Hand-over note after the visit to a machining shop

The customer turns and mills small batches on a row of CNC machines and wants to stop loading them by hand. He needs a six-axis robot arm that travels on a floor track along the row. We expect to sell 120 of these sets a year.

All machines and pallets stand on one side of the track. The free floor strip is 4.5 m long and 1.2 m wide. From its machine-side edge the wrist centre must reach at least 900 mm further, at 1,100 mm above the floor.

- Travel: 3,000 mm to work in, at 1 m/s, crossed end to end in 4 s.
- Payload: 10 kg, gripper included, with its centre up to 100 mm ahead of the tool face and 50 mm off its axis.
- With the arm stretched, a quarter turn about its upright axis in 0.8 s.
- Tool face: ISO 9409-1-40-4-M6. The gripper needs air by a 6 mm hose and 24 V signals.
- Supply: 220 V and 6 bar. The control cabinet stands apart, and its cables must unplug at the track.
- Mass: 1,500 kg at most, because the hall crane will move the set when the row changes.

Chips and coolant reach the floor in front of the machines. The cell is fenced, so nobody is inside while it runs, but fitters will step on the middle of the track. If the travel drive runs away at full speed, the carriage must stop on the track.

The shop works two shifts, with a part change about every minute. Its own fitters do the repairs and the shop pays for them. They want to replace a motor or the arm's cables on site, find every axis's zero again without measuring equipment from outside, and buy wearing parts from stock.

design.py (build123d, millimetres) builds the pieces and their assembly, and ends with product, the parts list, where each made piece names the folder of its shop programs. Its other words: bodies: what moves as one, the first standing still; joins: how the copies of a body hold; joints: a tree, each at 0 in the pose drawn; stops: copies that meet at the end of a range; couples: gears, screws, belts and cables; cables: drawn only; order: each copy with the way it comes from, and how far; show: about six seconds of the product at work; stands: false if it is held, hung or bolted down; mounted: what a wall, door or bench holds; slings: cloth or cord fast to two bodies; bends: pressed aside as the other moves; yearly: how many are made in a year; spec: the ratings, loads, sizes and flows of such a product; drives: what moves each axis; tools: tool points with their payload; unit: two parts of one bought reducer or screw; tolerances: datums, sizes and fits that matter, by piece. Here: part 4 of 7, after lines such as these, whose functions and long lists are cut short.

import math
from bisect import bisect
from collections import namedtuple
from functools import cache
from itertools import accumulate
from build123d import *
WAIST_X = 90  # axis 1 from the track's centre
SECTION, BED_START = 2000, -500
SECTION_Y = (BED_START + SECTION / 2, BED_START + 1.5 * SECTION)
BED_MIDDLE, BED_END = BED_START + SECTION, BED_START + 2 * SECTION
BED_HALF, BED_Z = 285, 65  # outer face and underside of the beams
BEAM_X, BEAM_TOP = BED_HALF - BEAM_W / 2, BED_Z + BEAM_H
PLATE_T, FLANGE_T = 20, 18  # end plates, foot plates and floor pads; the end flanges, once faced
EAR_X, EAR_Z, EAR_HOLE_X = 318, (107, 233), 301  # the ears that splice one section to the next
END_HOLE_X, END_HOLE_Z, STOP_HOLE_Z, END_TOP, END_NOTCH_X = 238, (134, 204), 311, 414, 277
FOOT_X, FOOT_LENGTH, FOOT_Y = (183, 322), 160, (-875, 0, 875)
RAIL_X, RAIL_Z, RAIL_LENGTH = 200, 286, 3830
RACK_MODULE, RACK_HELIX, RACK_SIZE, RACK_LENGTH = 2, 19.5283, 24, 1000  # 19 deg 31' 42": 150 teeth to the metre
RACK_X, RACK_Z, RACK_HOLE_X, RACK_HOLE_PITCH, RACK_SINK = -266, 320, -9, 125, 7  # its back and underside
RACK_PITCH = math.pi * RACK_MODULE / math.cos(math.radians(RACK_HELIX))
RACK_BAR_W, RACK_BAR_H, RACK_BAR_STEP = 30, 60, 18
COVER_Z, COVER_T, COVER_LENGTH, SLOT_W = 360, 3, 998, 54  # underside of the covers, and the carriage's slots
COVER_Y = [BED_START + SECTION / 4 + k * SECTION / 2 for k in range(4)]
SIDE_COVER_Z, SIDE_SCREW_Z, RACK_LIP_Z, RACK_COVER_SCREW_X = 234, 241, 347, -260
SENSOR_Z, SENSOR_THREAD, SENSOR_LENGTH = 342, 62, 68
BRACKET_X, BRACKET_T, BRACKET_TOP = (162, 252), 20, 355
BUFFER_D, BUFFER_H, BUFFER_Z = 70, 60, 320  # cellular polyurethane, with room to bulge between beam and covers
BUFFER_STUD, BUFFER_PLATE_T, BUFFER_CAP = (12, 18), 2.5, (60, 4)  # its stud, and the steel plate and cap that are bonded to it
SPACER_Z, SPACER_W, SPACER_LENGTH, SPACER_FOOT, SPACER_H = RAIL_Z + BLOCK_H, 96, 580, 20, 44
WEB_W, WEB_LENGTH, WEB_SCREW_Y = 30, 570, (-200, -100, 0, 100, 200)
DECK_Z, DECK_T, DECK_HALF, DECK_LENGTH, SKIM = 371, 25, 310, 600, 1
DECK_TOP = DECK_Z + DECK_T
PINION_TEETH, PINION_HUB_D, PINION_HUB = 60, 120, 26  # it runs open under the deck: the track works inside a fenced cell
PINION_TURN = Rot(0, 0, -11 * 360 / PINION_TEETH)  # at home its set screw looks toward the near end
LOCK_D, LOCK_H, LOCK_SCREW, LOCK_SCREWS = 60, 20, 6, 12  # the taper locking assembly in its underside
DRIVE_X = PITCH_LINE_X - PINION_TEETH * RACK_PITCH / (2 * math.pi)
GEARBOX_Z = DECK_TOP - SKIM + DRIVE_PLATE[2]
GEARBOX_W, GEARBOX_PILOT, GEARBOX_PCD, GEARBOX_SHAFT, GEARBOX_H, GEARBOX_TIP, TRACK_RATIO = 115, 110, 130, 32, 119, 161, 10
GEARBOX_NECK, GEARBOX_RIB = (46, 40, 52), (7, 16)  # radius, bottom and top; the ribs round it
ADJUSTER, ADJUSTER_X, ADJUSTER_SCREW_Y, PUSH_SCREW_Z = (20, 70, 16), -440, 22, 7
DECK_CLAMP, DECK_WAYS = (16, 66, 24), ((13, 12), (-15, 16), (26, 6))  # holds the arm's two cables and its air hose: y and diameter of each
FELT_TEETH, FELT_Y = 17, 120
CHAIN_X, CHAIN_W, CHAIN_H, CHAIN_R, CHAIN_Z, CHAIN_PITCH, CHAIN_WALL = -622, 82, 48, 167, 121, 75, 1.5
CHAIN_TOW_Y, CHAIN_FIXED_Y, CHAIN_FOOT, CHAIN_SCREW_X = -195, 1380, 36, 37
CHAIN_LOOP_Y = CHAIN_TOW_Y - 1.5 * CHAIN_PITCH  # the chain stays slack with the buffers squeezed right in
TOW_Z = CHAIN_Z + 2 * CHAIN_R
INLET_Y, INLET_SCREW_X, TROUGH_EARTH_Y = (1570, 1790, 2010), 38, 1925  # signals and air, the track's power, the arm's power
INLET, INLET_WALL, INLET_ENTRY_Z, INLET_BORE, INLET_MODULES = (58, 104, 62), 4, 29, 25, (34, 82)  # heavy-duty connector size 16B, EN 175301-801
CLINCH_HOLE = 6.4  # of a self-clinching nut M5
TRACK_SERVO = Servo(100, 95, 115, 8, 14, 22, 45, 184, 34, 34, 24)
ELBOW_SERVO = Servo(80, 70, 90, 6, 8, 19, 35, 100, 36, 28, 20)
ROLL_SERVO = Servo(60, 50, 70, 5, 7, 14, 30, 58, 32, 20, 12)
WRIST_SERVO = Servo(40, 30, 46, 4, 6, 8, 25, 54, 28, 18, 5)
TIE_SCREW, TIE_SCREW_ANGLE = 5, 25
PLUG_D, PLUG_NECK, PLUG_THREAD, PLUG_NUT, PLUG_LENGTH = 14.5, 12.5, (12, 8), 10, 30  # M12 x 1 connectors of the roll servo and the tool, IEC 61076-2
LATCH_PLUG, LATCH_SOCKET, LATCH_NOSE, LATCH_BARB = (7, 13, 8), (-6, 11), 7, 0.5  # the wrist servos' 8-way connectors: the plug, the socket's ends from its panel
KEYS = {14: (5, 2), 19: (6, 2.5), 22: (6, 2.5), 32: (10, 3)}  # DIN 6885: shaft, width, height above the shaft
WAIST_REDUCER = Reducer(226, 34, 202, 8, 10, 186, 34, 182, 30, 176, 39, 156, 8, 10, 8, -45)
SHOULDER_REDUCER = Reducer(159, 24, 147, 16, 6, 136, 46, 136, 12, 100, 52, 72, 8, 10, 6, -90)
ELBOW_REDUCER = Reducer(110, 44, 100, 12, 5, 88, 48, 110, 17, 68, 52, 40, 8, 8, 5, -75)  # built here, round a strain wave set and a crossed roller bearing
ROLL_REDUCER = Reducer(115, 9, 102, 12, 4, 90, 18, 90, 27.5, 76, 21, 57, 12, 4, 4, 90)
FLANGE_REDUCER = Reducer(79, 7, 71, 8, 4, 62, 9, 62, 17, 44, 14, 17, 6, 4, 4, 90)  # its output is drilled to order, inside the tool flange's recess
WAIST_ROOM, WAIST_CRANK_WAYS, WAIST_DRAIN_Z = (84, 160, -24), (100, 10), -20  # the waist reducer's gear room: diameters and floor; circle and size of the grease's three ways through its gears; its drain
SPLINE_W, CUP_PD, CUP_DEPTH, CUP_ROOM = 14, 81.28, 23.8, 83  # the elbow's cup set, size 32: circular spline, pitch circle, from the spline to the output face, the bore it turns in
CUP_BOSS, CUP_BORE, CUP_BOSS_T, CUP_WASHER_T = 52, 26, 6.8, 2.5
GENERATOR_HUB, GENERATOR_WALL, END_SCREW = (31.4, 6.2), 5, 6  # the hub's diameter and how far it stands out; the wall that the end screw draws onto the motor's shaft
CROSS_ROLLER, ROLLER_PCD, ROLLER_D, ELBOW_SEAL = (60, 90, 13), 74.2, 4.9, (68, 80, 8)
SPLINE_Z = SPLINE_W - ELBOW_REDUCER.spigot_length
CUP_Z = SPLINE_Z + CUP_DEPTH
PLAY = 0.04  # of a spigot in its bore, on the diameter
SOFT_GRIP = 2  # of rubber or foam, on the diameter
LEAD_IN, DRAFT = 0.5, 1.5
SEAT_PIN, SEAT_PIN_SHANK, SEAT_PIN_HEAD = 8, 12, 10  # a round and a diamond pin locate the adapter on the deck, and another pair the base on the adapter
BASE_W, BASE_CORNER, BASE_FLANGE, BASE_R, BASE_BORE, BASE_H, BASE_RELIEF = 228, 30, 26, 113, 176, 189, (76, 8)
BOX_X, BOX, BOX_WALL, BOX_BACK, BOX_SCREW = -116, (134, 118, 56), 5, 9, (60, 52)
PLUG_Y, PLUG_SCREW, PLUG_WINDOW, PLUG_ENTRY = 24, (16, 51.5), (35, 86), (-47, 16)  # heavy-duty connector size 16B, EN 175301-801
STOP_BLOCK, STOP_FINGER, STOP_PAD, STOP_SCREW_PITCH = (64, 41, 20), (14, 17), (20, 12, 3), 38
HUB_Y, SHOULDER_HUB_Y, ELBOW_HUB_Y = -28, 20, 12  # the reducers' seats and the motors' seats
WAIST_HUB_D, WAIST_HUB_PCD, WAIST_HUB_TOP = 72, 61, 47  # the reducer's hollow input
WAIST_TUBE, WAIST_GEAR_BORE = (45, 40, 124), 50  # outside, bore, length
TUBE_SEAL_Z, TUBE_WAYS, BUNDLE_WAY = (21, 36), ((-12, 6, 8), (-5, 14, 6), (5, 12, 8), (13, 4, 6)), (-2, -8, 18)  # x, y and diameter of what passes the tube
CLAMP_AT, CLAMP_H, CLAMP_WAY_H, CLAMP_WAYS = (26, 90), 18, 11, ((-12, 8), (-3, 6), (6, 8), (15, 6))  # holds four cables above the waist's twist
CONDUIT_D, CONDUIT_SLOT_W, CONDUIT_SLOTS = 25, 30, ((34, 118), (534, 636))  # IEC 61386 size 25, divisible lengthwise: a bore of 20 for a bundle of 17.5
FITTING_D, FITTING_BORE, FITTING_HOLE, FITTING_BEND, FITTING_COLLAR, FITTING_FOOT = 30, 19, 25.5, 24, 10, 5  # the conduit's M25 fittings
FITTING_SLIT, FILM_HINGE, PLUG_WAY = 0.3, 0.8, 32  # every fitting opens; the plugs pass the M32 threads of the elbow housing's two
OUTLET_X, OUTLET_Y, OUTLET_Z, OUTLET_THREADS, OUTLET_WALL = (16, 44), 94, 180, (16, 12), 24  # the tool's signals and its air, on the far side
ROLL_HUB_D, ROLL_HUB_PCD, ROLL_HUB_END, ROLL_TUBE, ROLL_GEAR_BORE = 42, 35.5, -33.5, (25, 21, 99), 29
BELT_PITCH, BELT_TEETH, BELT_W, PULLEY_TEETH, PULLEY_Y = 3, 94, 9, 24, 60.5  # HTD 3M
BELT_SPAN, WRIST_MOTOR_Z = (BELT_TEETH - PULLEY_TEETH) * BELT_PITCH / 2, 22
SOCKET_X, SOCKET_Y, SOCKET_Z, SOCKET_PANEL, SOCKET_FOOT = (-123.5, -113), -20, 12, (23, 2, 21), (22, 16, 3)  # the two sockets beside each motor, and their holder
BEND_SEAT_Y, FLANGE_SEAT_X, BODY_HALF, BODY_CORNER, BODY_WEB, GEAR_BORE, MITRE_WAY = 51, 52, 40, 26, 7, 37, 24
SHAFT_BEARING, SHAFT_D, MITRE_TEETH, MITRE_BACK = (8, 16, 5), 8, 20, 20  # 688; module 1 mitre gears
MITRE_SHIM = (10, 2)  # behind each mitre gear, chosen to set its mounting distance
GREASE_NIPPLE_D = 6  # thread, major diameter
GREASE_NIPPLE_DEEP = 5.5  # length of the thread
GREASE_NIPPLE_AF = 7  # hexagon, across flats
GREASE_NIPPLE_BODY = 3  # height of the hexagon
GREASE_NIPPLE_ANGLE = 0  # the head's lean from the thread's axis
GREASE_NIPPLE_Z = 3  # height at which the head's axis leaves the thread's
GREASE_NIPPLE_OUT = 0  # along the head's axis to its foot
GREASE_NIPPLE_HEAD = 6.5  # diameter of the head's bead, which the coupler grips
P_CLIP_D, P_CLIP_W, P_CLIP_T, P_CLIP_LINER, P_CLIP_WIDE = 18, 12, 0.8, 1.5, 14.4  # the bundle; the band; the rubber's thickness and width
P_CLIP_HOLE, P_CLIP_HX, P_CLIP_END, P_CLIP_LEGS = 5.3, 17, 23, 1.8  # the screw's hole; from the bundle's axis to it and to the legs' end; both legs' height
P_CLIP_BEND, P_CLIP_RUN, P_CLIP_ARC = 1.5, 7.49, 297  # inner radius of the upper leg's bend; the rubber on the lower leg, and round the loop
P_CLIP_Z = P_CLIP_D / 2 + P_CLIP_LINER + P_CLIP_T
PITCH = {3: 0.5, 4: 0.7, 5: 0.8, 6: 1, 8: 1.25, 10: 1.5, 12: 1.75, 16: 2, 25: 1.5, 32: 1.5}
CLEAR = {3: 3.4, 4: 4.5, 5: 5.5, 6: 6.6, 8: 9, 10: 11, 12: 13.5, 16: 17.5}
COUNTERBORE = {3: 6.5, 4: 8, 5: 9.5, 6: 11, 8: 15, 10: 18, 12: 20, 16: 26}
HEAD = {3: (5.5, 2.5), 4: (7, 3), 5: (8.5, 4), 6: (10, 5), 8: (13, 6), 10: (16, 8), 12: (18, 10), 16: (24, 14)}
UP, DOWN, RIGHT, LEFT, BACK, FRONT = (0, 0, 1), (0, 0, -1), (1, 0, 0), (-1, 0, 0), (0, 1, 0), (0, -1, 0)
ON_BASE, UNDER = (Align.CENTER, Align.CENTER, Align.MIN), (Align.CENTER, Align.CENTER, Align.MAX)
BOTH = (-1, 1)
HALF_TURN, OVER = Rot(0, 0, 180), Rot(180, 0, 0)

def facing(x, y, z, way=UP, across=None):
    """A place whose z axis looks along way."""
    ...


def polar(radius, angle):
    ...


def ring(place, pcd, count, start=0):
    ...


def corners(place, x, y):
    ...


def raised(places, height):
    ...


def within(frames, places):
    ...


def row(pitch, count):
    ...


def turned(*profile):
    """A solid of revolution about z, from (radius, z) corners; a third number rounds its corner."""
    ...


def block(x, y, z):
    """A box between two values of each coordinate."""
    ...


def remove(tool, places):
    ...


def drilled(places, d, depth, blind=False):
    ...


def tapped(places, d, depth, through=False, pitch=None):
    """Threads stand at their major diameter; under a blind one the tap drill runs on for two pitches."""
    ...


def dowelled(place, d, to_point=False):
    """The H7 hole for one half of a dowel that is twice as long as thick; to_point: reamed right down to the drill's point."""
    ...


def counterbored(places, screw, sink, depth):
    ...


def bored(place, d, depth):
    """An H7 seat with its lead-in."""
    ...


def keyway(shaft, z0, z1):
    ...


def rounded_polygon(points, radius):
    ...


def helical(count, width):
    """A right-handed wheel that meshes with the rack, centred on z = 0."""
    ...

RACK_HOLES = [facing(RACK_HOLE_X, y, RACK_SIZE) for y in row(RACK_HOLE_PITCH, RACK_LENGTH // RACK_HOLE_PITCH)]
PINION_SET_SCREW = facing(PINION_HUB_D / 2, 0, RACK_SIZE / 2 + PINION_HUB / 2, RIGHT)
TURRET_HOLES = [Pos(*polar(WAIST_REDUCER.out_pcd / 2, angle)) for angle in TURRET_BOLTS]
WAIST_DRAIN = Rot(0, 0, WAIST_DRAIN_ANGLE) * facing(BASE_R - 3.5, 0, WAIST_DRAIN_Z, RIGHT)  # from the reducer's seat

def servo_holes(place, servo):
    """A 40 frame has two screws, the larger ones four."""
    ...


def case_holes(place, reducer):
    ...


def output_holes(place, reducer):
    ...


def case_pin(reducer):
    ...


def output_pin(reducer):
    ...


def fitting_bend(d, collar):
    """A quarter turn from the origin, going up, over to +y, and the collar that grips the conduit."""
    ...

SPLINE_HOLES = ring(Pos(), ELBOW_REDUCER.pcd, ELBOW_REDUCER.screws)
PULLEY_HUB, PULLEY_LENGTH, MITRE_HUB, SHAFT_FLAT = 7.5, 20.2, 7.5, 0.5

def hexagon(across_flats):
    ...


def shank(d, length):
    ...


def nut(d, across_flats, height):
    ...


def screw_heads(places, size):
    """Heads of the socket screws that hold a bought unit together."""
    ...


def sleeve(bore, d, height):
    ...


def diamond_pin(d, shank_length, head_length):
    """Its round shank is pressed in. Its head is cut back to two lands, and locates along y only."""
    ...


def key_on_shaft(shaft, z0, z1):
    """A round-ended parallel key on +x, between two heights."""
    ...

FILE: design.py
def make_grease_nipple_nipple():
    lean = math.radians(GREASE_NIPPLE_ANGLE)
    along = (math.sin(lean), 0, math.cos(lean))
    with BuildPart() as nipple:
        Cylinder(GREASE_NIPPLE_D / 2, GREASE_NIPPLE_DEEP, align=(Align.CENTER, Align.CENTER, Align.MAX))
        chamfer(nipple.edges().group_by(Axis.Z)[0], 0.6)
        with BuildSketch():
            RegularPolygon(GREASE_NIPPLE_AF / 2, 6, major_radius=False, rotation=30)  # a flat faces +x
        extrude(amount=GREASE_NIPPLE_BODY)
        with BuildSketch(Plane(origin=(0, 0, GREASE_NIPPLE_Z), x_dir=(along[2], 0, -along[0]), z_dir=(0, -1, 0))):  # half the head
            f = GREASE_NIPPLE_OUT
            Polygon((0, 0), (3, 0), (3, f), (2.45, f + 1.4), (2.45, f + 2.8), (GREASE_NIPPLE_HEAD / 2, f + 3.8), (GREASE_NIPPLE_HEAD / 2, f + 4.9), (1.6, f + 7.5), (0, f + 7.5), align=None)
        revolve(axis=Axis((0, 0, GREASE_NIPPLE_Z), along))
        with Locations(Plane(origin=(0, 0, GREASE_NIPPLE_Z), x_dir=(along[2], 0, -along[0]), z_dir=along).offset(GREASE_NIPPLE_OUT + 7.5)):
            Cylinder(1, 1, mode=Mode.SUBTRACT)
            with Locations((0, 0, -0.9)):
                Sphere(0.9)  # the ball that closes it
        with Locations((0, 0, -GREASE_NIPPLE_DEEP)):
            Cylinder(1.25, GREASE_NIPPLE_DEEP + GREASE_NIPPLE_Z, align=(Align.CENTER, Align.CENTER, Align.MIN), mode=Mode.SUBTRACT)
    return nipple.part


@cache
def buffer_plate(d, stud, length):
    return turned((0, BUFFER_PLATE_T), (d / 2, BUFFER_PLATE_T), (d / 2, 0), (stud / 2, 0), *shank(stud, length))


@cache
def buffer(d):
    """As high as it is wide."""
    return turned((0, BUFFER_PLATE_T), (d / 2, BUFFER_PLATE_T), (d / 2, 0.94 * d), (0.44 * d, d), (0, d))


@cache
def make_buffer():
    """The track's end stop. Its nose narrows to the cap, clear of the rail pad."""
    top, nose = BUFFER_H - BUFFER_CAP[1], (BUFFER_D - BUFFER_CAP[0]) / 2
    return turned((0, BUFFER_PLATE_T), (BUFFER_D / 2, BUFFER_PLATE_T), (BUFFER_D / 2, top - nose), (BUFFER_CAP[0] / 2, top), (0, top))


@cache
def make_buffer_cap():
    """Spreads the strike plate's push over the whole buffer."""
    d, t = BUFFER_CAP
    return turned((0, BUFFER_H - t), (d / 2, BUFFER_H - t), (d / 2, BUFFER_H), (0, BUFFER_H))


@cache
def make_proximity_switch():
    return turned((0, 0), (5.2, 0), (5.2, 1), (6, 1), (6, SENSOR_THREAD), (4, SENSOR_THREAD), (4, SENSOR_LENGTH), (0, SENSOR_LENGTH))


@cache
def make_brush_strip(parted=False):
    """Clips on one cover's edge, which lies at x = 0. parted: with its bristles as the spacer's web pushes them back."""
    reach, back, half, tip = SLOT_W / 2 - 0.5, (SLOT_W - WEB_W) / 2 - 0.3, COVER_LENGTH / 2 - 1, WEB_LENGTH / 2
    dent = [(reach, -tip - 25), (back, 30 - tip), (back, tip - 30), (reach, tip + 25)] * parted
    with BuildPart() as strip:
        add(block((-7, 3), (-half, half), (-4, 3)))
        add(block((-7, 0), (-half, half), (-COVER_T / 2, COVER_T / 2)), mode=Mode.SUBTRACT)
        with BuildSketch(Plane.XY.offset(-4)):
            Polygon((3, -half), (reach, -half), *dent, (reach, half), (3, half), align=None)
        extrude(amount=1.2)
    return strip.part


@cache
def make_rack():
    """Origin: the middle of its back's lower edge. The left-handed teeth look along -x."""
    slope, flank = math.tan(math.radians(RACK_HELIX)), math.tan(math.radians(20)) / math.cos(math.radians(RACK_HELIX))
    line, outline = RACK_MODULE - RACK_SIZE, []
    for k in range(-RACK_LENGTH // 13, RACK_LENGTH // 13 + 1):
        for side, height in ((-1, 1), (-1, -1.25), (1, -1.25), (1, 1)):
            outline.append((line - height * RACK_MODULE, k * RACK_PITCH - slope * RACK_SIZE / 2 + side * (RACK_PITCH / 4 + flank * height * RACK_MODULE)))
    with BuildPart() as rack:
        with BuildSketch():
            Polygon(*outline[::-1], (0, outline[0][1]), (0, outline[-1][1]), align=None)
        extrude(amount=RACK_SIZE * math.hypot(1, slope), dir=Vector(0, slope, 1).normalized())
        Box(4 * RACK_SIZE, RACK_LENGTH, 4 * RACK_SIZE, mode=Mode.INTERSECT)
        counterbored(RACK_HOLES, 6, RACK_SINK, RACK_SIZE)
    return rack.part


@cache
def make_pinion():
    """Origin: the middle of its teeth."""
    top = RACK_SIZE / 2 + PINION_HUB
    with BuildPart() as pinion:
        add(helical(PINION_TEETH, RACK_SIZE))
        add(turned((0, RACK_SIZE / 2), (PINION_HUB_D / 2, RACK_SIZE / 2), (PINION_HUB_D / 2, top - 1), (PINION_HUB_D / 2 - 1, top), (0, top)))
        bored(Pos(0, 0, top), GEARBOX_SHAFT, RACK_SIZE + PINION_HUB)
        keyway(GEARBOX_SHAFT, -RACK_SIZE, top)
        bored(facing(0, 0, -RACK_SIZE / 2, DOWN), LOCK_D, LOCK_H + LOCK_SCREW)
        drilled([PINION_SET_SCREW], CLEAR[8], 24)
        tapped([PINION_SET_SCREW], 8, PINION_HUB_D / 2 - GEARBOX_SHAFT / 2, through=True)
    return pinion.part


@cache
def make_locking_assembly():
    """Grips shaft and hub without play, against torque and the teeth's thrust."""
    # Two slit rings, and two cones that the screws draw between them, drawn as one
    with BuildPart() as lock:
        add(sleeve(GEARBOX_SHAFT, LOCK_D, LOCK_H))
        add(screw_heads(ring(Pos(0, 0, LOCK_H), (GEARBOX_SHAFT + LOCK_D) / 2, LOCK_SCREWS), LOCK_SCREW))
    return lock.part


@cache
def make_felt_axle():
    """Drilled for oil. Origin: the deck's underside."""
    top, low = RACK_Z + RACK_SIZE - DECK_Z, RACK_Z - DECK_Z
    with BuildPart() as axle:
        add(turned((1.5, 10), (5, 10), (5, 0), (9, 0), (9, top + 0.2), (5.95, top + 0.2), (5.95, low - 0.2), (9, low - 0.2), (9, low - 3), (0, low - 3), (0, low + 10), (1.5, low + 10)))
        drilled([facing(6, 0, (top + low) / 2, RIGHT)], 2, 12)
    return axle.part


@cache
def make_felt_pinion():
    with BuildPart() as felt:
        add(helical(FELT_TEETH, RACK_SIZE))
        Hole(6)
    return felt.part


@cache
def make_lubricator():
    return turned((0, 95), (14, 95), (18, 90), (18, 30), (7, 16), (7, 0), (5, 0), *shank(10, 10))


@cache
def make_cable_chain():
    """A closed carrier. Origin: on the floor, under its centre line."""
    # Its moulded links are drawn as one thin band
    middle = CHAIN_Z + CHAIN_H / 2 + CHAIN_R
    lower, upper, loop = CHAIN_FIXED_Y - CHAIN_LOOP_Y, CHAIN_TOW_Y - CHAIN_LOOP_Y, math.pi * CHAIN_R

    def band(height):
        with BuildSketch(Plane.YZ) as outline:
            with Locations((CHAIN_LOOP_Y, middle)):
                Circle(CHAIN_R + height / 2)
                Circle(CHAIN_R - height / 2, mode=Mode.SUBTRACT)
                Rectangle(SECTION, SECTION, align=(Align.MIN, Align.CENTER), mode=Mode.SUBTRACT)
            for z, length in ((middle - CHAIN_R, lower), (middle + CHAIN_R, upper)):
                with Locations((CHAIN_LOOP_Y, z)):
                    Rectangle(length, height, align=(Align.MIN, Align.CENTER))
        return outline.sketch

    def link(s):
        """The pivot that lies s from the fixed end."""
        turn = math.degrees(min(max(s - lower, 0), loop) / CHAIN_R)
        return Pos(0, CHAIN_LOOP_Y + max(lower - s, 0) + max(s - lower - loop, 0), middle) * Rot(-turn, 0, 0) * Pos(0, 0, -CHAIN_R)

    pivots = [link(s) for s in range(CHAIN_PITCH // 2, int(lower + loop + upper) - 25, CHAIN_PITCH)]
    seam = block((-CHAIN_W, CHAIN_W), (-1, 1), (-CHAIN_H, 0.7 - CHAIN_H / 2)) + block((-CHAIN_W, CHAIN_W), (-1, 1), (CHAIN_H / 2 - 0.7, CHAIN_H))
    with BuildPart() as chain:
        extrude(band(CHAIN_H), amount=CHAIN_W / 2, both=True)
        extrude(band(CHAIN_H - 2 * CHAIN_WALL), amount=CHAIN_W / 2 - CHAIN_WALL, both=True, mode=Mode.SUBTRACT)
        remove(seam, pivots)
        remove(sleeve(12, 38, 2), within(pivots, [facing(side * (CHAIN_W / 2 - 0.7), 0, 0, (side, 0, 0)) for side in BOTH]))
        drilled([facing(side * CHAIN_W / 2, y - 11, z + CHAIN_H / 2, (side, 0, 0)) for y, z in ((CHAIN_FIXED_Y, CHAIN_Z), (CHAIN_TOW_Y, TOW_Z)) for side in BOTH], 12.2, CHAIN_WALL)
    return chain.part


@cache
def make_chain_bracket():
    """Its pins snap into the last link. Origin: under the chain's end."""
    half = CHAIN_W / 2
    with BuildPart() as bracket:
        add(block((-half - 2, half + 2), (-22, CHAIN_FOOT), (0, CHAIN_H - 8)))
        add(block((-half, half), (-22, 0), (0, CHAIN_H)), mode=Mode.SUBTRACT)
        add(block((-half, half), (0, CHAIN_FOOT), (4, CHAIN_H)), mode=Mode.SUBTRACT)
        add(block((-half - 2, half + 2), (12, CHAIN_FOOT), (4, CHAIN_H)), mode=Mode.SUBTRACT)
        with Locations(*[facing(side * half, -11, CHAIN_H / 2, (-side, 0, 0)) for side in BOTH]):
            add(turned((0, 0), (6, 0), (6, 0.5), (5.5, 0.8), (0, 0.8)))
        add(block((-28, 28), (CHAIN_FOOT - 6, CHAIN_FOOT), (4, 8)))
        with Locations(*[(x, CHAIN_FOOT + 4, 4) for x in row(12, 5)]):
            Box(8, 8, 4, align=ON_BASE)  # the comb that the cables are tied to
        drilled([Pos(side * CHAIN_SCREW_X, CHAIN_FOOT - 12, 4) for side in BOTH], CLEAR[5], 4)
    return bracket.part


TERMINAL_END, TERMINAL_WIRE_Z = 21, 2.8


@cache
def make_earth_terminal():
    """A crimped ring on z = 0; the wire leaves along x."""
    with BuildPart() as terminal:
        with BuildSketch():
            Circle(5)
            Rectangle(8, 5.6, align=(Align.MIN, Align.CENTER))
            Circle(2.65, mode=Mode.SUBTRACT)
        extrude(amount=1)
        with Locations(facing(TERMINAL_END, 0, TERMINAL_WIRE_Z, LEFT)):
            add(turned((2.4, 0), (3.35, 0), (3.35, 13.5), (0, 13.5), (0, 7), (2.4, 7)))
    return terminal.part


@cache
def make_clinch_nut():
    return turned((2.5, 2), (4.35, 2), (4.35, 0), (CLINCH_HOLE / 2, 0), (CLINCH_HOLE / 2, -0.9), (2.5, -0.9))


@cache
def make_deck_clamp():
    """Origin: on the deck, at its screw."""
    # Two halves that the screw draws onto the cables, drawn as one
    length, _, height = DECK_CLAMP
    with BuildPart() as clamp:
        Box(*DECK_CLAMP, align=ON_BASE)
        for y, d in DECK_WAYS:
            drilled([facing(length / 2, y, height / 2, RIGHT)], d + 0.2, length)
        Hole(CLEAR[5] / 2)
    return clamp.part


GLAND_AF, GLAND_H = 36, 16
INLET_ENTRIES = [facing(0, side * INLET[1] / 2, INLET_ENTRY_Z, (0, side, 0)) for side in BOTH]


def gland_head(bore):
    with BuildPart() as head:
        extrude(hexagon(GLAND_AF), amount=5)
        add(turned((0, GLAND_H), (bore / 2 + 3, GLAND_H), (bore / 2 + 5, GLAND_H - 4), (bore / 2 + 5, 5), (0, 5)))
    return head.part


@cache
def make_inlet():
    """Surface housing of a modular heavy-duty connector, where a cable from the cabinet plugs in. It has an M32 gland at each end."""
    # The glands' inserts, blank or with a hole for each cable, are left out
    width, length, height = INLET
    with BuildPart() as inlet:
        with BuildSketch():
            RectangleRounded(90, 112, 6)
        extrude(amount=4)
        with BuildSketch():
            RectangleRounded(width, length, 8)
        extrude(amount=height)
        with Locations((0, 0, INLET_WALL)):
            Box(width - 2 * INLET_WALL, length - 2 * INLET_WALL, height - 20 - INLET_WALL, align=ON_BASE, mode=Mode.SUBTRACT)
        with Locations((0, 0, INLET_ENTRY_Z - INLET_BORE / 2)):
            Box(*INLET_MODULES, height - INLET_ENTRY_Z, align=ON_BASE)  # the modules, in which the cores end
        with Locations((0, 0, height)):
            Box(*INLET_MODULES, 16, mode=Mode.SUBTRACT)
        with Locations(*INLET_ENTRIES):
            add(gland_head(INLET_BORE))
        drilled(raised(INLET_ENTRIES, GLAND_H), INLET_BORE, GLAND_H + INLET_WALL)
        drilled([facing(side * INLET_SCREW_X, 40, 4) for side in BOTH], CLEAR[5], 4)
    return inlet.part


@cache
def make_base_plug():
    """A heavy-duty connector under a low hood, with its cable gland below and a stirrup latch at each end."""
    with BuildPart() as plug:
        for side in BOTH:
            extrude(Plane.YZ * rounded_polygon([(side * 18, 12), (side * 34, 12), (side * 46, 26), (side * 46, 30), (side * 24, 30)], 1), amount=20, both=True)
            add(block((-10, 10), sorted((side * 44, side * 57)), (27, 30)))  # thumb grip
        Box(35, 120, 27, align=ON_BASE, mode=Mode.SUBTRACT)
        with BuildSketch():
            RectangleRounded(43, 113, 4)
        extrude(amount=4)
        with BuildSketch():
            RectangleRounded(34, 82, 3)
        extrude(amount=-BOX_BACK - 2)
        with BuildSketch():
            RectangleRounded(37, 88, 5)
        extrude(amount=28)
        with Locations(facing(0, *PLUG_ENTRY, FRONT)):
            Cylinder(10.5, 4, align=UNDER)
        drilled(corners(Pos(0, 0, 4), *PLUG_SCREW), CLEAR[4], 4)
    return plug.part


@cache
def make_vent():
    return turned((0, 12), (7, 11), (12, 6), (12, 0), (6, 0), *shank(12, BOX_WALL))


@cache
def make_blanking_plug():
    with BuildPart() as plug:
        add(turned((0, 3), (8, 3), (9, 2), (9, 0), (6, 0), *shank(12, BOX_WALL)))
        extrude(Pos(0, 0, 3) * hexagon(6), amount=4, dir=DOWN, mode=Mode.SUBTRACT)
    return plug.part


@cache
def standoff(d, height):
    with BuildPart() as post:
        extrude(hexagon({3: 5.5, 5: 8}[d]), amount=height)
        add(turned((0, 0), (d / 2, 0), *shank(d, d + 2)))
        tapped([Pos(0, 0, height)], d, 2 * d + 1, through=True)
    return post.part


def divide(across_flats):
    """A divisible fitting's two halves hang on a film hinge in one flat, and are shut round the finished harness."""
    add(block((-FITTING_SLIT / 2, FITTING_SLIT / 2), (FILM_HINGE - across_flats / 2, 50), (-50, 50)), mode=Mode.SUBTRACT)


@cache
def gland(bore):
    with BuildPart() as part:
        add(gland_head(bore))
        add(turned((0, 0), (PLUG_WAY / 2, 0), *shank(PLUG_WAY, 9)))
        Hole(bore / 2)
        divide(GLAND_AF)
    return part.part


@cache
def make_tool_socket():
    """An M12 feed-through: the tool's socket outside, and inside a plug for the harness."""
    d, length = PLUG_THREAD
    with BuildPart() as socket:
        extrude(hexagon(19), amount=3)
        add(turned((d / 2, 3), (d / 2, 12), (PLUG_D / 2, 12), (PLUG_D / 2, 0), (OUTLET_THREADS[0] / 2, 0), (OUTLET_THREADS[0] / 2, -10), (PLUG_D / 2 - 0.5, -10), (PLUG_D / 2 - 0.5, -OUTLET_WALL),
                   (d / 2, -OUTLET_WALL), (d / 2, -OUTLET_WALL - length), (0, -OUTLET_WALL - length), (0, 3)))
    return socket.part


@cache
def make_air_union():
    with BuildPart() as union:
        extrude(hexagon(14), amount=4)
        add(turned((0, 14), (5.5, 14), (5.5, 0), (OUTLET_THREADS[1] / 2, 0), (OUTLET_THREADS[1] / 2, -10), (5, -10), (5, -OUTLET_WALL - 4), (0, -OUTLET_WALL - 4)))
        drilled([Pos(0, 0, 14), facing(0, 0, -OUTLET_WALL - 4, DOWN)], 6, 13)
        Hole(2)
    return union.part


@cache
def make_clip_band():
    """The bundle runs along y, and the legs lie on z = 0."""
    r, bend, upper = P_CLIP_Z - P_CLIP_T / 2, P_CLIP_BEND + P_CLIP_T / 2, P_CLIP_LEGS - P_CLIP_T / 2
    fall = math.degrees(math.asin((P_CLIP_Z - upper - bend) / (r + bend)))
    x = polar(r + bend, fall)[0]
    with BuildPart() as band:
        with BuildLine(Plane.XZ) as path:
            Line((P_CLIP_END, P_CLIP_T / 2), (0, P_CLIP_T / 2))
            CenterArc((0, P_CLIP_Z), r, -90, -270 - fall)
            CenterArc((x, upper + bend), bend, 180 - fall, 90 + fall)
            Line((x, upper), (P_CLIP_END, upper))
        with BuildSketch(Plane((P_CLIP_END, 0, P_CLIP_T / 2), x_dir=BACK, z_dir=LEFT)):
            Rectangle(P_CLIP_W, P_CLIP_T)
        sweep(path=path.line)
        drilled([Pos(P_CLIP_HX, 0, P_CLIP_LEGS + 3)], P_CLIP_HOLE, P_CLIP_LEGS + 3)
        fillet(band.edges().filter_by(Axis.Z).group_by(Axis.X)[-1], 0.4 * P_CLIP_W)
    return band.part

@cache
def make_clip_liner():
    with BuildPart() as liner:
        with BuildSketch(Plane.YZ) as channel:  # it grips the band's edges
            with Locations((0, P_CLIP_LINER / 2)):
                Rectangle(P_CLIP_WIDE, 2 * P_CLIP_T + P_CLIP_LINER)
            with Locations((0, P_CLIP_T / 2)):
                Rectangle(P_CLIP_W + 0.1, P_CLIP_T + 0.1, mode=Mode.SUBTRACT)
            with Locations((0, -0.5)):
                Rectangle(P_CLIP_W - 4, 1.2, mode=Mode.SUBTRACT)
        extrude(amount=P_CLIP_RUN)
        revolve(channel.sketch, axis=Axis((0, 0, P_CLIP_Z), BACK), revolution_arc=P_CLIP_ARC)
        split(bisect_by=Plane.XY)  # the screw presses its lips flat
    return liner.part


@cache
def make_tube_seal():
    """Slit to each hole, so that it is laid round the cables."""
    height = TUBE_SEAL_Z[1] - TUBE_SEAL_Z[0]
    with BuildPart() as seal:
        Cylinder((WAIST_TUBE[1] + SOFT_GRIP) / 2, height, align=ON_BASE)
        for x, y, d in (*TUBE_WAYS, BUNDLE_WAY):
            drilled([Pos(x, y, height)], d + 0.2, height)
    return seal.part


@cache
def make_stop_pad():
    with BuildPart() as pad:
        Box(*STOP_PAD, align=ON_BASE)
    return pad.part


@cache
def make_harness_clamp():
    """Origin: on the turret's upright, at its screw."""
    # Two halves that the screw draws onto the cables, drawn as one
    with BuildPart() as clamp:
        add(block((CLAMP_WAYS[0][0] - CLAMP_AT[0] - 7, 6), (-5, 5), (0, CLAMP_H)))
        for x, d in CLAMP_WAYS:
            drilled([facing(x - CLAMP_AT[0], 5, CLAMP_WAY_H, BACK)], d + 0.2, 10)
        counterbored([Pos(0, 0, CLAMP_H)], 5, 6, CLAMP_H)
    return clamp.part


@cache
def make_gland_nut():
    with BuildPart() as lock:
        add(nut(CONDUIT_D, FITTING_D, 4))
        divide(FITTING_D)
    return lock.part


ELBOW_TURN = Pos(0, 0, FITTING_FOOT)


@cache
def make_conduit_elbow():
    with BuildPart() as elbow:
        extrude(hexagon(FITTING_D), amount=FITTING_FOOT)
        add(turned((0, 0), (CONDUIT_D / 2, 0), *shank(CONDUIT_D, 9)))
        Hole(FITTING_BORE / 2)
        with Locations(ELBOW_TURN):
            add(fitting_bend(FITTING_D - 4, FITTING_D))
            add(fitting_bend(FITTING_BORE, FITTING_BORE + 1), mode=Mode.SUBTRACT)
        divide(FITTING_D)
    return elbow.part


# ---------------------------------------------------------------- servos: flange at z = 0, shaft down, plugs on +x
def servo_plugs(servo):
    """Where the power and brake cable, and the encoder cable, leave: places whose z looks along the cable."""
    heights = (servo.stator + (-servo.plug if servo is TRACK_SERVO else servo.brake / 2), servo.stator + servo.brake + 0.55 * servo.encoder)
    if servo is WRIST_SERVO:  # short leads, which run along the frame to the flange
        return [facing((servo.frame + servo.plug) / 2, y, servo.stator + 1, DOWN) for y in (-8, 8)]
    if servo is ROLL_SERVO:  # receptacles
        return [facing(servo.frame / 2 + 2, 0, servo.stator + servo.brake * k, RIGHT) for k in (0.25, 0.75)]
    return [facing(x, 1.1 * servo.plug, z, BACK) for x, z in zip((servo.frame / 2 + servo.plug / 2, 0.32 * servo.frame + 0.8 * servo.plug), heights)]


def servo_plug(servo, k):
    with BuildPart() as plug:
        with Locations(servo_plugs(servo)[k]):
            if servo is WRIST_SERVO:
                Box(servo.plug, 6, 8, align=UNDER)
            elif servo is ROLL_SERVO:
                Cylinder(PLUG_D / 2, 3, align=UNDER)
                Cylinder(servo.plug / 2, PLUG_THREAD[1], align=ON_BASE)
            else:
                d = servo.plug
                add(turned((0, 0), (0.36 * d, 0), (0.42 * d, -0.3 * d), (d / 2, -0.35 * d), (d / 2, -1.5 * d), (0.4 * d, -1.6 * d), (0, -1.6 * d)))
                with Locations((-0.1 * d, 0, -1.1 * d)):
                    Box((0.5 + 0.35 * k) * d, 0.7 * d, 0.7 * d, align=(Align.MAX, Align.CENTER, Align.CENTER))
    return plug.part


PLUG_SHELL = [(PLUG_D / 2, 0), (PLUG_D / 2, PLUG_NUT), (PLUG_NECK / 2, PLUG_NUT), (PLUG_NECK / 2, 2 * PLUG_NUT), (3.5, PLUG_LENGTH), (0, PLUG_LENGTH)]


def barb(y, z0, z1):
    """A catch on a connector's narrow side at y: square at z0, and running out toward z1."""
    with BuildPart() as catch:
        with BuildSketch(Plane.YZ):
            Polygon((y, z0), (y + math.copysign(LATCH_BARB + 0.1, y), z0), (y, z1), align=None)
        extrude(amount=1.5, both=True)
    return catch.part


@cache
def make_wrist_socket():
    """Origin: in the back of its panel; its mouth looks up."""
    (t, width, _), (rear, mouth) = LATCH_PLUG, LATCH_SOCKET
    with BuildPart() as socket:
        add(block((-t / 2, t / 2), (-width / 2, width / 2), (rear, mouth)))
        Box(t, width + 3, 1.5, align=UNDER)
        add([barb(side * width / 2, SOCKET_PANEL[1] + 0.05, SOCKET_PANEL[1] + 3) for side in BOTH])
        with Locations((0, 0, mouth)):
            Box(t - 2, width - 2, LATCH_NOSE, align=UNDER, mode=Mode.SUBTRACT)
        add(block((-1.7, 1.7), (-width, width), (mouth - 5.2, mouth - 1.95)), mode=Mode.SUBTRACT)  # the plug's latches show here, and are pressed in to free it
    return socket.part


@cache
def make_lead_plug():
    """Origin: its shoulder; the lead leaves upward."""
    t, width, _ = LATCH_PLUG
    with BuildPart() as plug:
        Box(*LATCH_PLUG, align=ON_BASE)
        Box(t - 2.2, width - 2.2, LATCH_NOSE - 0.2, align=UNDER)
        add([barb(side * (width - 2.2) / 2, -2, -5) for side in BOTH])
    return plug.part


@cache
def make_harness_socket():
    """Origin: its mouth; the cable leaves upward."""
    d, length = PLUG_THREAD
    return turned((0, length + 1), (d / 2, length + 1), (d / 2, 0), *PLUG_SHELL)


def servo_section(servo):
    """The frame, with its corners relieved for the screws."""
    with BuildSketch() as outline:
        RectangleRounded(servo.frame, servo.frame, servo.frame / 10)
        with PolarLocations(servo.pcd / 2 + 10, 4, 45):
            SlotCenterToCenter(20, HEAD[servo.screw][0] + 1.5, mode=Mode.SUBTRACT)
    return outline.sketch


def cooling_grooves(servo):
    with BuildSketch() as grooves:
        with PolarLocations(servo.frame / 2, 4):
            with GridLocations(1, 0.3 * servo.frame, 1, 2):
                Rectangle(5, 0.07 * servo.frame)
    return grooves.sketch


@cache
def servo_stator(servo):
    with BuildPart() as stator:
        with BuildSketch():
            RectangleRounded(servo.frame, servo.frame, servo.frame / 8)
        extrude(amount=servo.flange)
        extrude(servo_section(servo), amount=servo.stator)
        add(turned((0, 0), ((servo.pilot - PLAY) / 2, 0), ((servo.pilot - PLAY) / 2, -2), (servo.pilot / 2 - LEAD_IN, -2.5), (0, -2.5)))
        if servo.frame >= 80:
            extrude(Pos(0, 0, servo.flange + 6) * cooling_grooves(servo), amount=servo.stator - servo.flange - 6, dir=UP, mode=Mode.SUBTRACT)
        if servo is TRACK_SERVO:
            add(servo_plug(servo, 0))
        with Locations((0, 0, 0.2 * servo.stator)):
            Cylinder(servo.frame / 4 + 0.5, 0.7 * servo.stator, align=ON_BASE, mode=Mode.SUBTRACT)
        Hole(servo.shaft / 2 + 0.05)
        drilled(servo_holes(Pos(0, 0, servo.flange), servo), CLEAR[servo.screw], servo.flange)
    return stator.part


SHAFT_END = facing(0, 0, -ELBOW_SERVO.shaft_length, DOWN)


@cache
def servo_rotor(servo):
    """Shaft, magnets, brake disc and code disc."""
    r, brake, code = servo.shaft / 2, servo.stator + 3, servo.stator + servo.brake + 3
    with BuildPart() as rotor:
        add(turned((0, code + 1), (r, code + 1), *shank(servo.shaft, servo.shaft_length)))
        for radius, low, high in ((servo.frame / 4, 0.2 * servo.stator + 1, 0.9 * servo.stator - 1), (0.36 * servo.frame, brake, brake + 3), (0.24 * servo.frame, code, code + 1)):
            with Locations((0, 0, low)):
                Cylinder(radius, high - low, align=ON_BASE)
        if servo.shaft in KEYS:
            add(key_on_shaft(servo.shaft, 2 - servo.shaft_length, -8))
        else:
            add(block((r - SHAFT_FLAT, r), (-r, r), (-servo.shaft_length, -4)), mode=Mode.SUBTRACT)
        if servo is ELBOW_SERVO:  # DIN 332 D
            tapped([SHAFT_END], END_SCREW, 16)
    return rotor.part


@cache
def servo_brake(servo):
    with BuildPart() as brake:
        extrude(Pos(0, 0, servo.stator) * servo_section(servo), amount=servo.brake, dir=UP)
        with Locations((0, 0, servo.stator + 2.7)):
            Cylinder(0.36 * servo.frame + 0.5, 3.6, align=ON_BASE, mode=Mode.SUBTRACT)
        drilled([Pos(0, 0, servo.stator + servo.brake)], servo.shaft + 1, servo.brake)
        if servo.frame >= 80:  # tie screws
            add(screw_heads(ring(Pos(0, 0, servo.stator + servo.brake), 0.88 * servo.frame, 4, TIE_SCREW_ANGLE), TIE_SCREW))
        if servo is TRACK_SERVO:  # its plug is on the stator, whose grooves run on
            extrude(Pos(0, 0, servo.stator) * cooling_grooves(servo), amount=servo.brake, dir=UP, mode=Mode.SUBTRACT)
        else:
            for k in range(1 + (servo.frame < 80)):
                add(servo_plug(servo, k))
    return brake.part


@cache
def servo_encoder(servo):
    low, r = servo.stator + servo.brake, 0.32 * servo.frame
    with BuildPart() as encoder:
        add(turned((0, low + servo.encoder), (r - 2, low + servo.encoder), (r, low + servo.encoder - 2), (r, low), (r - 2, low), (r - 2, low + 5), (0, low + 5)))
        if servo.frame >= 80:
            add(servo_plug(servo, 1))
    return encoder.part


# ---------------------------------------------------------------- reducers: the flange's seat at z = 0, the output up
def output_depth(reducer):
    return 2 * reducer.out_screw


def output_low(reducer):
    return reducer.out_top - output_depth(reducer) - 3


@cache
def reducer_case(reducer, bore):
    r = reducer
    with BuildPart() as case:
        spigot = (r.spigot - PLAY) / 2
        add(turned((0, 0), (spigot, 0), (spigot, LEAD_IN - r.spigot_length), (spigot - LEAD_IN, -r.spigot_length), (0, -r.spigot_length)))
        add(turned((0, 0), ((r.body - PLAY) / 2, 0), ((r.body - PLAY) / 2, r.body_top - LEAD_IN), (r.body / 2 - LEAD_IN, r.body_top), (0, r.body_top)))
        Cylinder(r.d / 2, abs(r.flange), align=ON_BASE if r.flange > 0 else UNDER)
        if r is FLANGE_REDUCER:  # the input shaft's bearing
            Cylinder(r.out / 2, r.spigot_length + 8, align=UNDER)
        drilled([Pos(0, 0, r.out_top)], r.out + 0.1, r.out_top - output_low(r) + 0.1)
        Hole(bore / 2 + 0.05)
        if r is WAIST_REDUCER:
            inner, outer, floor = WAIST_ROOM
            remove(sleeve(inner, outer, WAIST_DRAIN_Z - floor), [Pos(0, 0, floor)])
            remove(sleeve(inner, outer, 1), [Pos(0, 0, output_low(r) - 1)])
            drilled(ring(Pos(0, 0, output_low(r)), WAIST_CRANK_WAYS[0], 3), WAIST_CRANK_WAYS[1], output_low(r) - floor)
            drilled([WAIST_DRAIN], 6.8, BASE_R - outer / 2)
            counterbored(case_holes(Pos(0, 0, r.flange), r), r.screw, r.screw + 1, r.flange)
        else:
            drilled(case_holes(Pos(0, 0, max(r.flange, 0)), r), CLEAR[r.screw], abs(r.flange))
        drilled([Pos(0, 0, max(r.flange, 0)) * case_pin(r)], r.pin, abs(r.flange))
        for depth in O_RING_DEPTHS.get(r, ()):
            remove(sleeve(r.spigot - 3.2, r.spigot + 2, 2.7), [Pos(0, 0, -depth - 1.35)])
    return case.part


O_RING_DEPTHS = {WAIST_REDUCER: (6, 26.5), SHOULDER_REDUCER: (6,)}  # the waist's lie above and below its drain


@cache
def o_ring(reducer):
    """A 2 mm cord, drawn round, as before the bore squeezes it."""
    with BuildPart() as seal:
        Torus(reducer.spigot / 2 - 0.8, 1)
    return seal.part


def output_threads(reducer):
    top = Pos(0, 0, reducer.out_top)
    return within([top], TURRET_HOLES) if reducer is WAIST_REDUCER else output_holes(top, reducer)


@cache
def reducer_output(reducer, bore=0):
    r, top = (reducer.out - PLAY) / 2, reducer.out_top
    with BuildPart() as output:
        add(turned((bore / 2, output_low(reducer)), (r, output_low(reducer)), (r, top - LEAD_IN), (r - LEAD_IN, top), (bore / 2, top)))
        tapped(output_threads(reducer), reducer.out_screw, output_depth(reducer), through=True)
        dowelled(output_pin(reducer), reducer.pin)
        if reducer is WAIST_REDUCER:
            drilled(ring(Pos(0, 0, top), WAIST_CRANK_WAYS[0], 3), WAIST_CRANK_WAYS[1], top - output_low(reducer))
    return output.part


def input_screw(servo, motor_z):
    return facing(0, servo.shaft / 2 + 7, motor_z + 20, BACK)


@cache
def input_gear(reducer, servo, motor_z):
    """The input gear of a cycloidal reducer, bored and keyed for its servo, whose flange lies at motor_z."""
    tip = motor_z + servo.shaft_length
    with BuildPart() as gear:
        add(turned((0, output_low(reducer) - 0.3), (servo.shaft / 2, output_low(reducer) - 0.3), (servo.shaft / 2, tip + 4), (servo.shaft / 2 + 7, tip + 4), (servo.shaft / 2 + 7, motor_z + 6), (0, motor_z + 6)))
        bored(facing(0, 0, motor_z + 6, DOWN), servo.shaft, servo.shaft_length - 5)
        keyway(servo.shaft, motor_z, tip)
        tapped([input_screw(servo, motor_z)], 5, 7, through=True)
    return gear.part


@cache
def make_circular_spline():
    # The fine teeth of spline and cup are drawn as smooth faces
    with BuildPart() as spline:
        with Locations((0, 0, SPLINE_Z)):
            Cylinder((ELBOW_REDUCER.spigot - PLAY) / 2, SPLINE_W, align=UNDER)
        chamfer(spline.edges().filter_by(GeomType.CIRCLE), 1)
        Hole(0.501 * CUP_PD)
        drilled(raised(SPLINE_HOLES, SPLINE_Z), CLEAR[ELBOW_REDUCER.screw], SPLINE_W)
    return spline.part


@cache
def make_flexspline():
    r, t, boss, rim = 0.4965 * CUP_PD, 0.012 * CUP_PD, CUP_BOSS / 2, SPLINE_Z - SPLINE_W
    outside = [(0, CUP_Z), (boss, CUP_Z), (boss, CUP_Z - t / 2), (r - 4 * t, CUP_Z - t / 2), (r - t / 2, CUP_Z - 4 * t), (r - t / 2, SPLINE_Z + t), (r, SPLINE_Z), (r, rim)]
    inside = [(r - 1.5 * t, rim), (r - 1.5 * t, CUP_Z - 4.5 * t), (r - 4.5 * t, CUP_Z - 1.5 * t), (boss, CUP_Z - 1.5 * t), (boss, CUP_Z - CUP_BOSS_T), (0, CUP_Z - CUP_BOSS_T)]
    with BuildPart() as cup:
        add(turned(*outside, *inside))
        Hole(CUP_BORE / 2)
        drilled(output_holes(Pos(0, 0, CUP_Z), ELBOW_REDUCER), CLEAR[ELBOW_REDUCER.out_screw], CUP_BOSS_T)
    return cup.part


SHAFT_TIP_Z = HUB_Y - ELBOW_HUB_Y + ELBOW_SERVO.shaft_length


@cache
def make_wave_generator():
    """Its hub is bored and keyed to order, and closed by the wall that the end screw holds."""
    # Its thin ball bearing and its ellipse are drawn as one round disc
    r, hub, low, top = 0.475 * CUP_PD, GENERATOR_HUB[0] / 2, SPLINE_Z - SPLINE_W, SHAFT_TIP_Z + GENERATOR_WALL
    end = low - GENERATOR_HUB[1]
    with BuildPart() as generator:
        add(turned((0, top), (10, top), (10, SPLINE_Z), (r, SPLINE_Z), (r, low + 0.3), (hub, low + 0.3), (hub, end), (0, end)))
        bored(facing(0, 0, end, DOWN), ELBOW_SERVO.shaft, SHAFT_TIP_Z - end)
        keyway(ELBOW_SERVO.shaft, end, SHAFT_TIP_Z)
        Hole(CLEAR[END_SCREW] / 2)
        drilled(ring(Pos(0, 0, SPLINE_Z), r + hub, 4, 45), 10, SPLINE_W)  # the grease passes them
    return generator.part


@cache
def roller_ring(outer):
    """The outer ring of the crossed roller bearing has the rollers' V; on the inner one the rollers are drawn as a ridge."""
    (bore, d, width), track, half = CROSS_ROLLER, ROLLER_PCD / 2, ROLLER_D / math.sqrt(2)
    rim, face, middle = (d / 2, track + 0.25, width / 2) if outer else (bore / 2, track - 0.25, width / 2)
    root, lead = face if outer else track, math.copysign(0.65, track - rim)
    vee = [(root, middle - half), (root + half, middle), (root, middle + half)]
    flanks = vee if outer else [(face, middle - half), *vee, (face, middle + half)]
    return turned((rim, abs(lead)), (rim + lead, 0), (face, 0), *flanks, (face, width), (rim + lead, width), (rim, width - abs(lead)))


@cache
def make_waist_input():
    low = 2 - WAIST_REDUCER.spigot_length
    with BuildPart() as shaft:
        with Locations((0, 0, low)):
            add(sleeve(WAIST_GEAR_BORE, WAIST_HUB_D - PLAY, WAIST_HUB_TOP - low))
        bored(facing(0, 0, low, DOWN), 62, 8)  # seat of the tube's seal
        tapped(ring(Pos(0, 0, WAIST_HUB_TOP), WAIST_HUB_PCD, 6, 30), 5, 11, through=True)
    return shaft.part


ROLL_SHAFT_D = 35


@cache
def make_roll_input():
    hub, shoulder, top = (ROLL_HUB_D - PLAY) / 2, -ROLL_REDUCER.spigot_length - 0.4, ROLL_REDUCER.body_top
    with BuildPart() as shaft:
        add(turned((ROLL_GEAR_BORE / 2, ROLL_HUB_END), (hub, ROLL_HUB_END), (hub, shoulder), (ROLL_SHAFT_D / 2, shoulder), (ROLL_SHAFT_D / 2, top), (ROLL_GEAR_BORE / 2, top)))
        tapped(ring(facing(0, 0, ROLL_HUB_END, DOWN), ROLL_HUB_PCD, 6, 30), 3, 5.4, through=True)
    return shaft.part


@cache
def input_shaft(reducer, end, flat):
    with BuildPart() as shaft:
        add(turned((0, output_low(reducer) - 0.3), (SHAFT_D / 2, output_low(reducer) - 0.3), *shank(SHAFT_D, end)))
        add(block((SHAFT_D / 2 - SHAFT_FLAT, SHAFT_D), (-SHAFT_D, SHAFT_D), (-end, flat - end)), mode=Mode.SUBTRACT)
        if reducer is FLANGE_REDUCER:  # the shoulder that backs the mitre gear
            shoulder = MITRE_BACK + MITRE_SHIM[1] - FLANGE_SEAT_X
            with Locations((0, 0, shoulder)):
                Cylinder(SHAFT_D / 2 + 2, 4.5, align=ON_BASE)
    return shaft.part


GEARBOX_THREADS = ring(facing(0, 0, 0, DOWN), GEARBOX_PCD, 4, 45)
GEARBOX_TOP = Pos(0, 0, GEARBOX_H)
CLAMP_SCREW = facing(18, -7, 78, FRONT)
GEARBOX_NOSE, PINION_Z = 33, RACK_Z + RACK_SIZE / 2
GEARBOX_KEY = (RACK_Z - GEARBOX_Z + 27, RACK_Z - GEARBOX_Z + 49)


@cache
def make_gearbox():
    """Planetary gearbox: output flange at z = 0, ring gear, neck, and the servo's square adapter."""
    pilot, (neck, low, high) = (GEARBOX_PILOT - PLAY) / 2, GEARBOX_NECK
    with BuildPart() as case:
        with BuildSketch():
            RectangleRounded(GEARBOX_W, GEARBOX_W, 8)
        extrude(amount=12)
        add(turned((0, high), (neck, high), (neck, low + 2), (55, low), (57, low - 2), (57, 0), (pilot, 0), (pilot, -9), (pilot - 1, -10), (40, -10), (38, -GEARBOX_NOSE), (0, -GEARBOX_NOSE)))
        with BuildSketch(Plane.XY.offset(high)):
            RectangleRounded(TRACK_SERVO.frame, TRACK_SERVO.frame, 9)
        extrude(amount=GEARBOX_H - high)
        add(screw_heads(ring(facing(0, 0, high, DOWN), GEARBOX_PILOT, 4, 45), 6))
        with BuildSketch(Plane.XY.offset(low)):
            with PolarLocations(neck, 4):
                Rectangle(*GEARBOX_RIB)
        extrude(amount=high - low)
        bored(GEARBOX_TOP, TRACK_SERVO.pilot, 4)
        drilled([GEARBOX_TOP], 50.1, GEARBOX_H - 30)
        with Locations((0, 0, 5)):
            Cylinder(45, 25, align=ON_BASE, mode=Mode.SUBTRACT)
        Hole(20.05)
        drilled([CLAMP_SCREW * Pos(0, 0, TRACK_SERVO.frame / 2)], 12, TRACK_SERVO.frame / 2)  # way to the clamping screw
        tapped(GEARBOX_THREADS, 8, 12, through=True)
        tapped(servo_holes(GEARBOX_TOP, TRACK_SERVO), 8, 18, through=True)
    return case.part


@cache
def make_gearbox_output():
    """The planet carrier and its shaft."""
    shoulder = PINION_Z + RACK_SIZE / 2 + PINION_HUB - GEARBOX_Z
    with BuildPart() as output:
        add(turned((0, 18), (44, 18), (44, 5.2), (20, 5.2), (20, shoulder), (GEARBOX_SHAFT / 2, shoulder), *shank(GEARBOX_SHAFT, GEARBOX_TIP)))
        add(key_on_shaft(GEARBOX_SHAFT, *GEARBOX_KEY))
    return output.part


@cache
def make_gearbox_input():
    """The sun gear and its clamping hub."""
    with BuildPart() as sun:
        add(turned((0, 18.3), (6, 18.3), (6, 30.2), (25, 30.2), (25, GEARBOX_H - 7), (0, GEARBOX_H - 7)))
        bored(Pos(0, 0, GEARBOX_H - 7), TRACK_SERVO.shaft, TRACK_SERVO.shaft_length - 5)
        keyway(TRACK_SERVO.shaft, GEARBOX_H - TRACK_SERVO.shaft_length, GEARBOX_H)
        add(block((0, 25), (-0.75, 0.75), (70, GEARBOX_H)), mode=Mode.SUBTRACT)
        drilled([CLAMP_SCREW * Pos(0, 0, 20)], COUNTERBORE[5], 20)
        drilled([CLAMP_SCREW], CLEAR[5], 7)
        tapped([CLAMP_SCREW], 5, 26, through=True)
    return sun.part


# ---------------------------------------------------------------- belts and mitre gears
PULLEY_R = PULLEY_TEETH * BELT_PITCH / (2 * math.pi)
PULLEY_SET_SCREW, MITRE_SET_SCREW = facing(8, 0, PULLEY_HUB / 2, RIGHT), facing(8, 0, MITRE_BACK - MITRE_HUB / 2, RIGHT)
BELT_MIDDLE = (PULLEY_HUB + PULLEY_LENGTH) / 2


@cache
def make_pulley(flanged=True):
    """The motor's pulley guides the belt; the driven one has no flanges, so that the belt slides on."""
    groove = rounded_polygon([(0.5, 1.1), (-1.28, 0.92), (-1.28, -0.92), (0.5, -1.1)], 0.6)
    with BuildPart() as pulley:
        add(turned((0, 0), (8, 0), (8, PULLEY_HUB), (PULLEY_R - 0.38, PULLEY_HUB), (PULLEY_R - 0.38, PULLEY_LENGTH), (0, PULLEY_LENGTH)))
        with BuildSketch(Plane.XY.offset(PULLEY_HUB)):
            with PolarLocations(PULLEY_R - 0.38, PULLEY_TEETH):
                add(groove)
        extrude(amount=PULLEY_LENGTH - PULLEY_HUB, mode=Mode.SUBTRACT)
        if flanged:
            with Locations((0, 0, PULLEY_HUB + 0.6), (0, 0, PULLEY_LENGTH - 0.6)):
                Cylinder(13, 1.2)
        Hole(SHAFT_D / 2)
        tapped([PULLEY_SET_SCREW], 4, 8, through=True)
    return pulley.part


@cache
def make_belt():
    """Round a pulley at the origin and another BELT_SPAN along x."""
    def point(s, height):
        half = BELT_SPAN + math.pi * PULLEY_R
        turn = max(s % half - BELT_SPAN, 0) / PULLEY_R
        x, y = min(s % half, BELT_SPAN) + (PULLEY_R + height) * math.sin(turn), (PULLEY_R + height) * math.cos(turn)
        return (x, y) if s < half else (BELT_SPAN - x, -y)

    tooth = ((-0.98, -0.38), (-0.55, -1.45), (0.55, -1.45), (0.98, -0.38))
    with BuildPart() as belt:
        with BuildSketch():
            with Locations((BELT_SPAN / 2, 0)):
                SlotCenterToCenter(BELT_SPAN, 2 * PULLEY_R + 1.6)
            Polygon(*[point((k + 0.5) * BELT_PITCH + s, height) for k in range(BELT_TEETH) for s, height in tooth][::-1], align=None, mode=Mode.SUBTRACT)
        extrude(amount=BELT_W / 2, both=True)
    return belt.part


@cache
def make_mitre_gear():
    """Origin: the apex of its pitch cone; the hub lies up."""
    r, lean, small = MITRE_TEETH / 2, math.sqrt(0.5), 0.7
    flank = [(-1.5, 0.88), (-0.5, 0.85), (0, 0.73), (0.5, 0.55), (1, 0.31)]  # height above the pitch cone, half thickness
    large = [Vector(r + h * lean, side * t, r - h * lean) for side in BOTH for h, t in flank[::side]]
    tooth = Solid.make_loft([Wire.make_polygon([p * k for p in large]) for k in (small, 1)], ruled=True)
    root = (r - 1.25 * lean, r + 1.25 * lean)
    with BuildPart() as gear:
        add(turned((0, root[1] * small), (root[0] * small, root[1] * small), root, (8, 2 * r - 8), (8, MITRE_BACK), (0, MITRE_BACK)))
        with PolarLocations(0, MITRE_TEETH):
            add(tooth)
        Hole(SHAFT_D / 2)
        tapped([MITRE_SET_SCREW], 4, 8, through=True)
    return gear.part


# ================================================================ what goes where
Item = namedtuple("Item", "bodies places entry")
STEEL, C45, GEAR_STEEL, IRON, CAST_ALLOY, ALLOY = "mild steel S235", "steel C45", "case-hardening steel 16MnCr5", "ductile iron", "aluminium A356", "aluminium 6061-T6"
STRONG_STEEL = "structural steel S355"
DARK, LIGHT, BLUISH, BLACK, BRIGHT = "#70757a paint", "#9c9c9c paint", "#b4b8d0 paint", "blackened steel", "steel"


def item(bodies, places, entry):
    places = places if isinstance(places, list) else [places]
    return Item([bodies] * len(places) if isinstance(bodies, str) else bodies, places, entry)


def made(bodies, places, material, finish):
    return item(bodies, places, {"material": material, "finish": finish})


def bought(bodies, places, name, **words):
    return item(bodies, places, {"bought": name, **words})


def threads(places, d, depth, male=False, pitch=None):
    return [{"male": male, "d": d, "pitch": pitch or PITCH[d], "from": list(p.position), "to": list((p * Pos(0, 0, -depth)).position)} for p in places]


def servo_parts(name, servo, rating, grams, bodies, rotors, cases, shafts, shaft_threads=(), **plugs):
    """The four parts of one servo, with their shares of its mass."""
    unit, paint = f"AC servo motor {rating}, {servo.frame} frame, with thermal protector, 24 V brake and absolute encoder", BLUISH if servo is TRACK_SERVO else DARK
    return {f"{name} stator": bought(bodies, cases, unit, material="steel", finish=paint, grams=round(0.55 * grams)),
            f"{name} rotor": bought(rotors, shafts, unit, material="steel", finish=BRIGHT, grams=round(0.22 * grams), **({"threads": shaft_threads} if shaft_threads else {})),
            f"{name} brake": bought(bodies, cases, unit, material="steel", finish=paint, grams=round(0.18 * grams), **plugs),
            f"{name} encoder": bought(bodies, cases, unit, material="aluminium", finish=paint, grams=round(0.05 * grams))}


def diamond_pins(bodies, places, d, shank_length, head_length):
    return bought(bodies, places, f"diamond locating pin {d}, hardened and ground: shank p6 x {shank_length}, head {d - PLAY:g} x {head_length}",
                  material="steel", finish=BRIGHT, grams=round(0.00785 * diamond_pin(d, shank_length, head_length).volume, 1))


def clocking_dowels(bodies, places, d):
    return diamond_pins(bodies, places, d, d, d)


def seat_pins(seat, holes):
    """The places of a round pin and of a diamond pin whose lands stand across the line between them."""
    (x0, y0), (x1, y1) = holes
    return [seat * Pos(x0, y0, -SEAT_PIN_SHANK), seat * facing(x1, y1, -SEAT_PIN_SHANK, UP, (x1 - x0, y1 - y0, 0))]


def reducer_parts(name, reducer, unit, grams, bodies, places, input_threads=()):
    """Case, output and input of one reducer, and the dowels that clock the first two."""
    lists = ([], threads(output_threads(reducer), reducer.out_screw, output_depth(reducer)), list(input_threads))
    toward_flange = Rot(0, 0, reducer.pin_angle) * (OVER if reducer.flange < 0 else Pos())
    pins = raised([places[0] * case_pin(reducer) * toward_flange, places[1] * output_pin(reducer)], -reducer.pin)
    return {**{f"{name} reducer {part}": bought(body, place, unit, material="steel", finish=DARK if part == "case" else BRIGHT, grams=mass, **({"threads": tapping} if tapping else {}))
               for part, body, place, mass, tapping in zip(("case", "output", "input"), bodies, places, grams, lists)},
            f"{name} dowel": clocking_dowels(list(bodies[:2]), pins, reducer.pin)}


def o_rings(body, seat, reducer, grams):
    return bought(body, [seat * Pos(0, 0, -depth) for depth in O_RING_DEPTHS[reducer]], f"O-ring {reducer.spigot - 4} x 2 NBR", material="rubber NBR", finish="black rubber", grams=grams)


def plug_threads(places, male):
    return threads(raised(places, PLUG_THREAD[1]), *PLUG_THREAD, male, 1)


def pinion_on(rotor):
    return rotor * Pos(0, 0, -7) * Rot(180, 0, 0)


def meshing(toward, count):
    """Turns a gear so that a gap looks toward its mate."""
    return Rot(0, 0, toward + 180 / count)


SECTIONS = [Pos(0, y) for y in SECTION_Y]
SIDES = within(SECTIONS, [Pos(), HALF_TURN])
ENDS = [Pos(0, BED_START), Pos(0, BED_END) * HALF_TURN]
FEET = within(SIDES, [Pos(EAR_HOLE_X, y) for y in FOOT_Y])
RAILS = [Pos(side * RAIL_X, BED_MIDDLE, RAIL_Z) for side in (1, -1)]
RACKS = [Pos(RACK_X, y, RACK_Z) for y in COVER_Y]
COVERS = [Pos(0, y) for y in COVER_Y]
RACK_BEARERS = [Pos(RACK_COVER_SCREW_X, y, BEAM_TOP + RACK_BAR_H) for y in COVER_Y]
TOP_COVERS = raised(COVERS, COVER_Z)
BUFFERS = within(ENDS, [facing(side * RAIL_X, BRACKET_T, BUFFER_Z, BACK) for side in (1, -1)])
SPLICES = [facing(side * EAR_HOLE_X, BED_MIDDLE - FLANGE_T, z, FRONT) for side in BOTH for z in END_HOLE_Z]
SWITCH_X = SPACER_W / 2 - RAIL_X + 2
ZERO_PLACE = Pos(-BED_HALF, SECTION_Y[0], EAR_Z[1])
SPACERS = [Pos(side * RAIL_X, 0, SPACER_Z) for side in (1, -1)]
DECK, ADAPTER, ADJUSTER_PLACE = Pos(0, 0, DECK_Z), Pos(WAIST_X, 0, DECK_TOP - SKIM), Pos(ADJUSTER_X, 0, DECK_TOP)
GEARBOX, PINION = Pos(DRIVE_X, 0, GEARBOX_Z), Pos(DRIVE_X, 0, PINION_Z) * PINION_TURN
TRACK_MOTOR = GEARBOX * GEARBOX_TOP
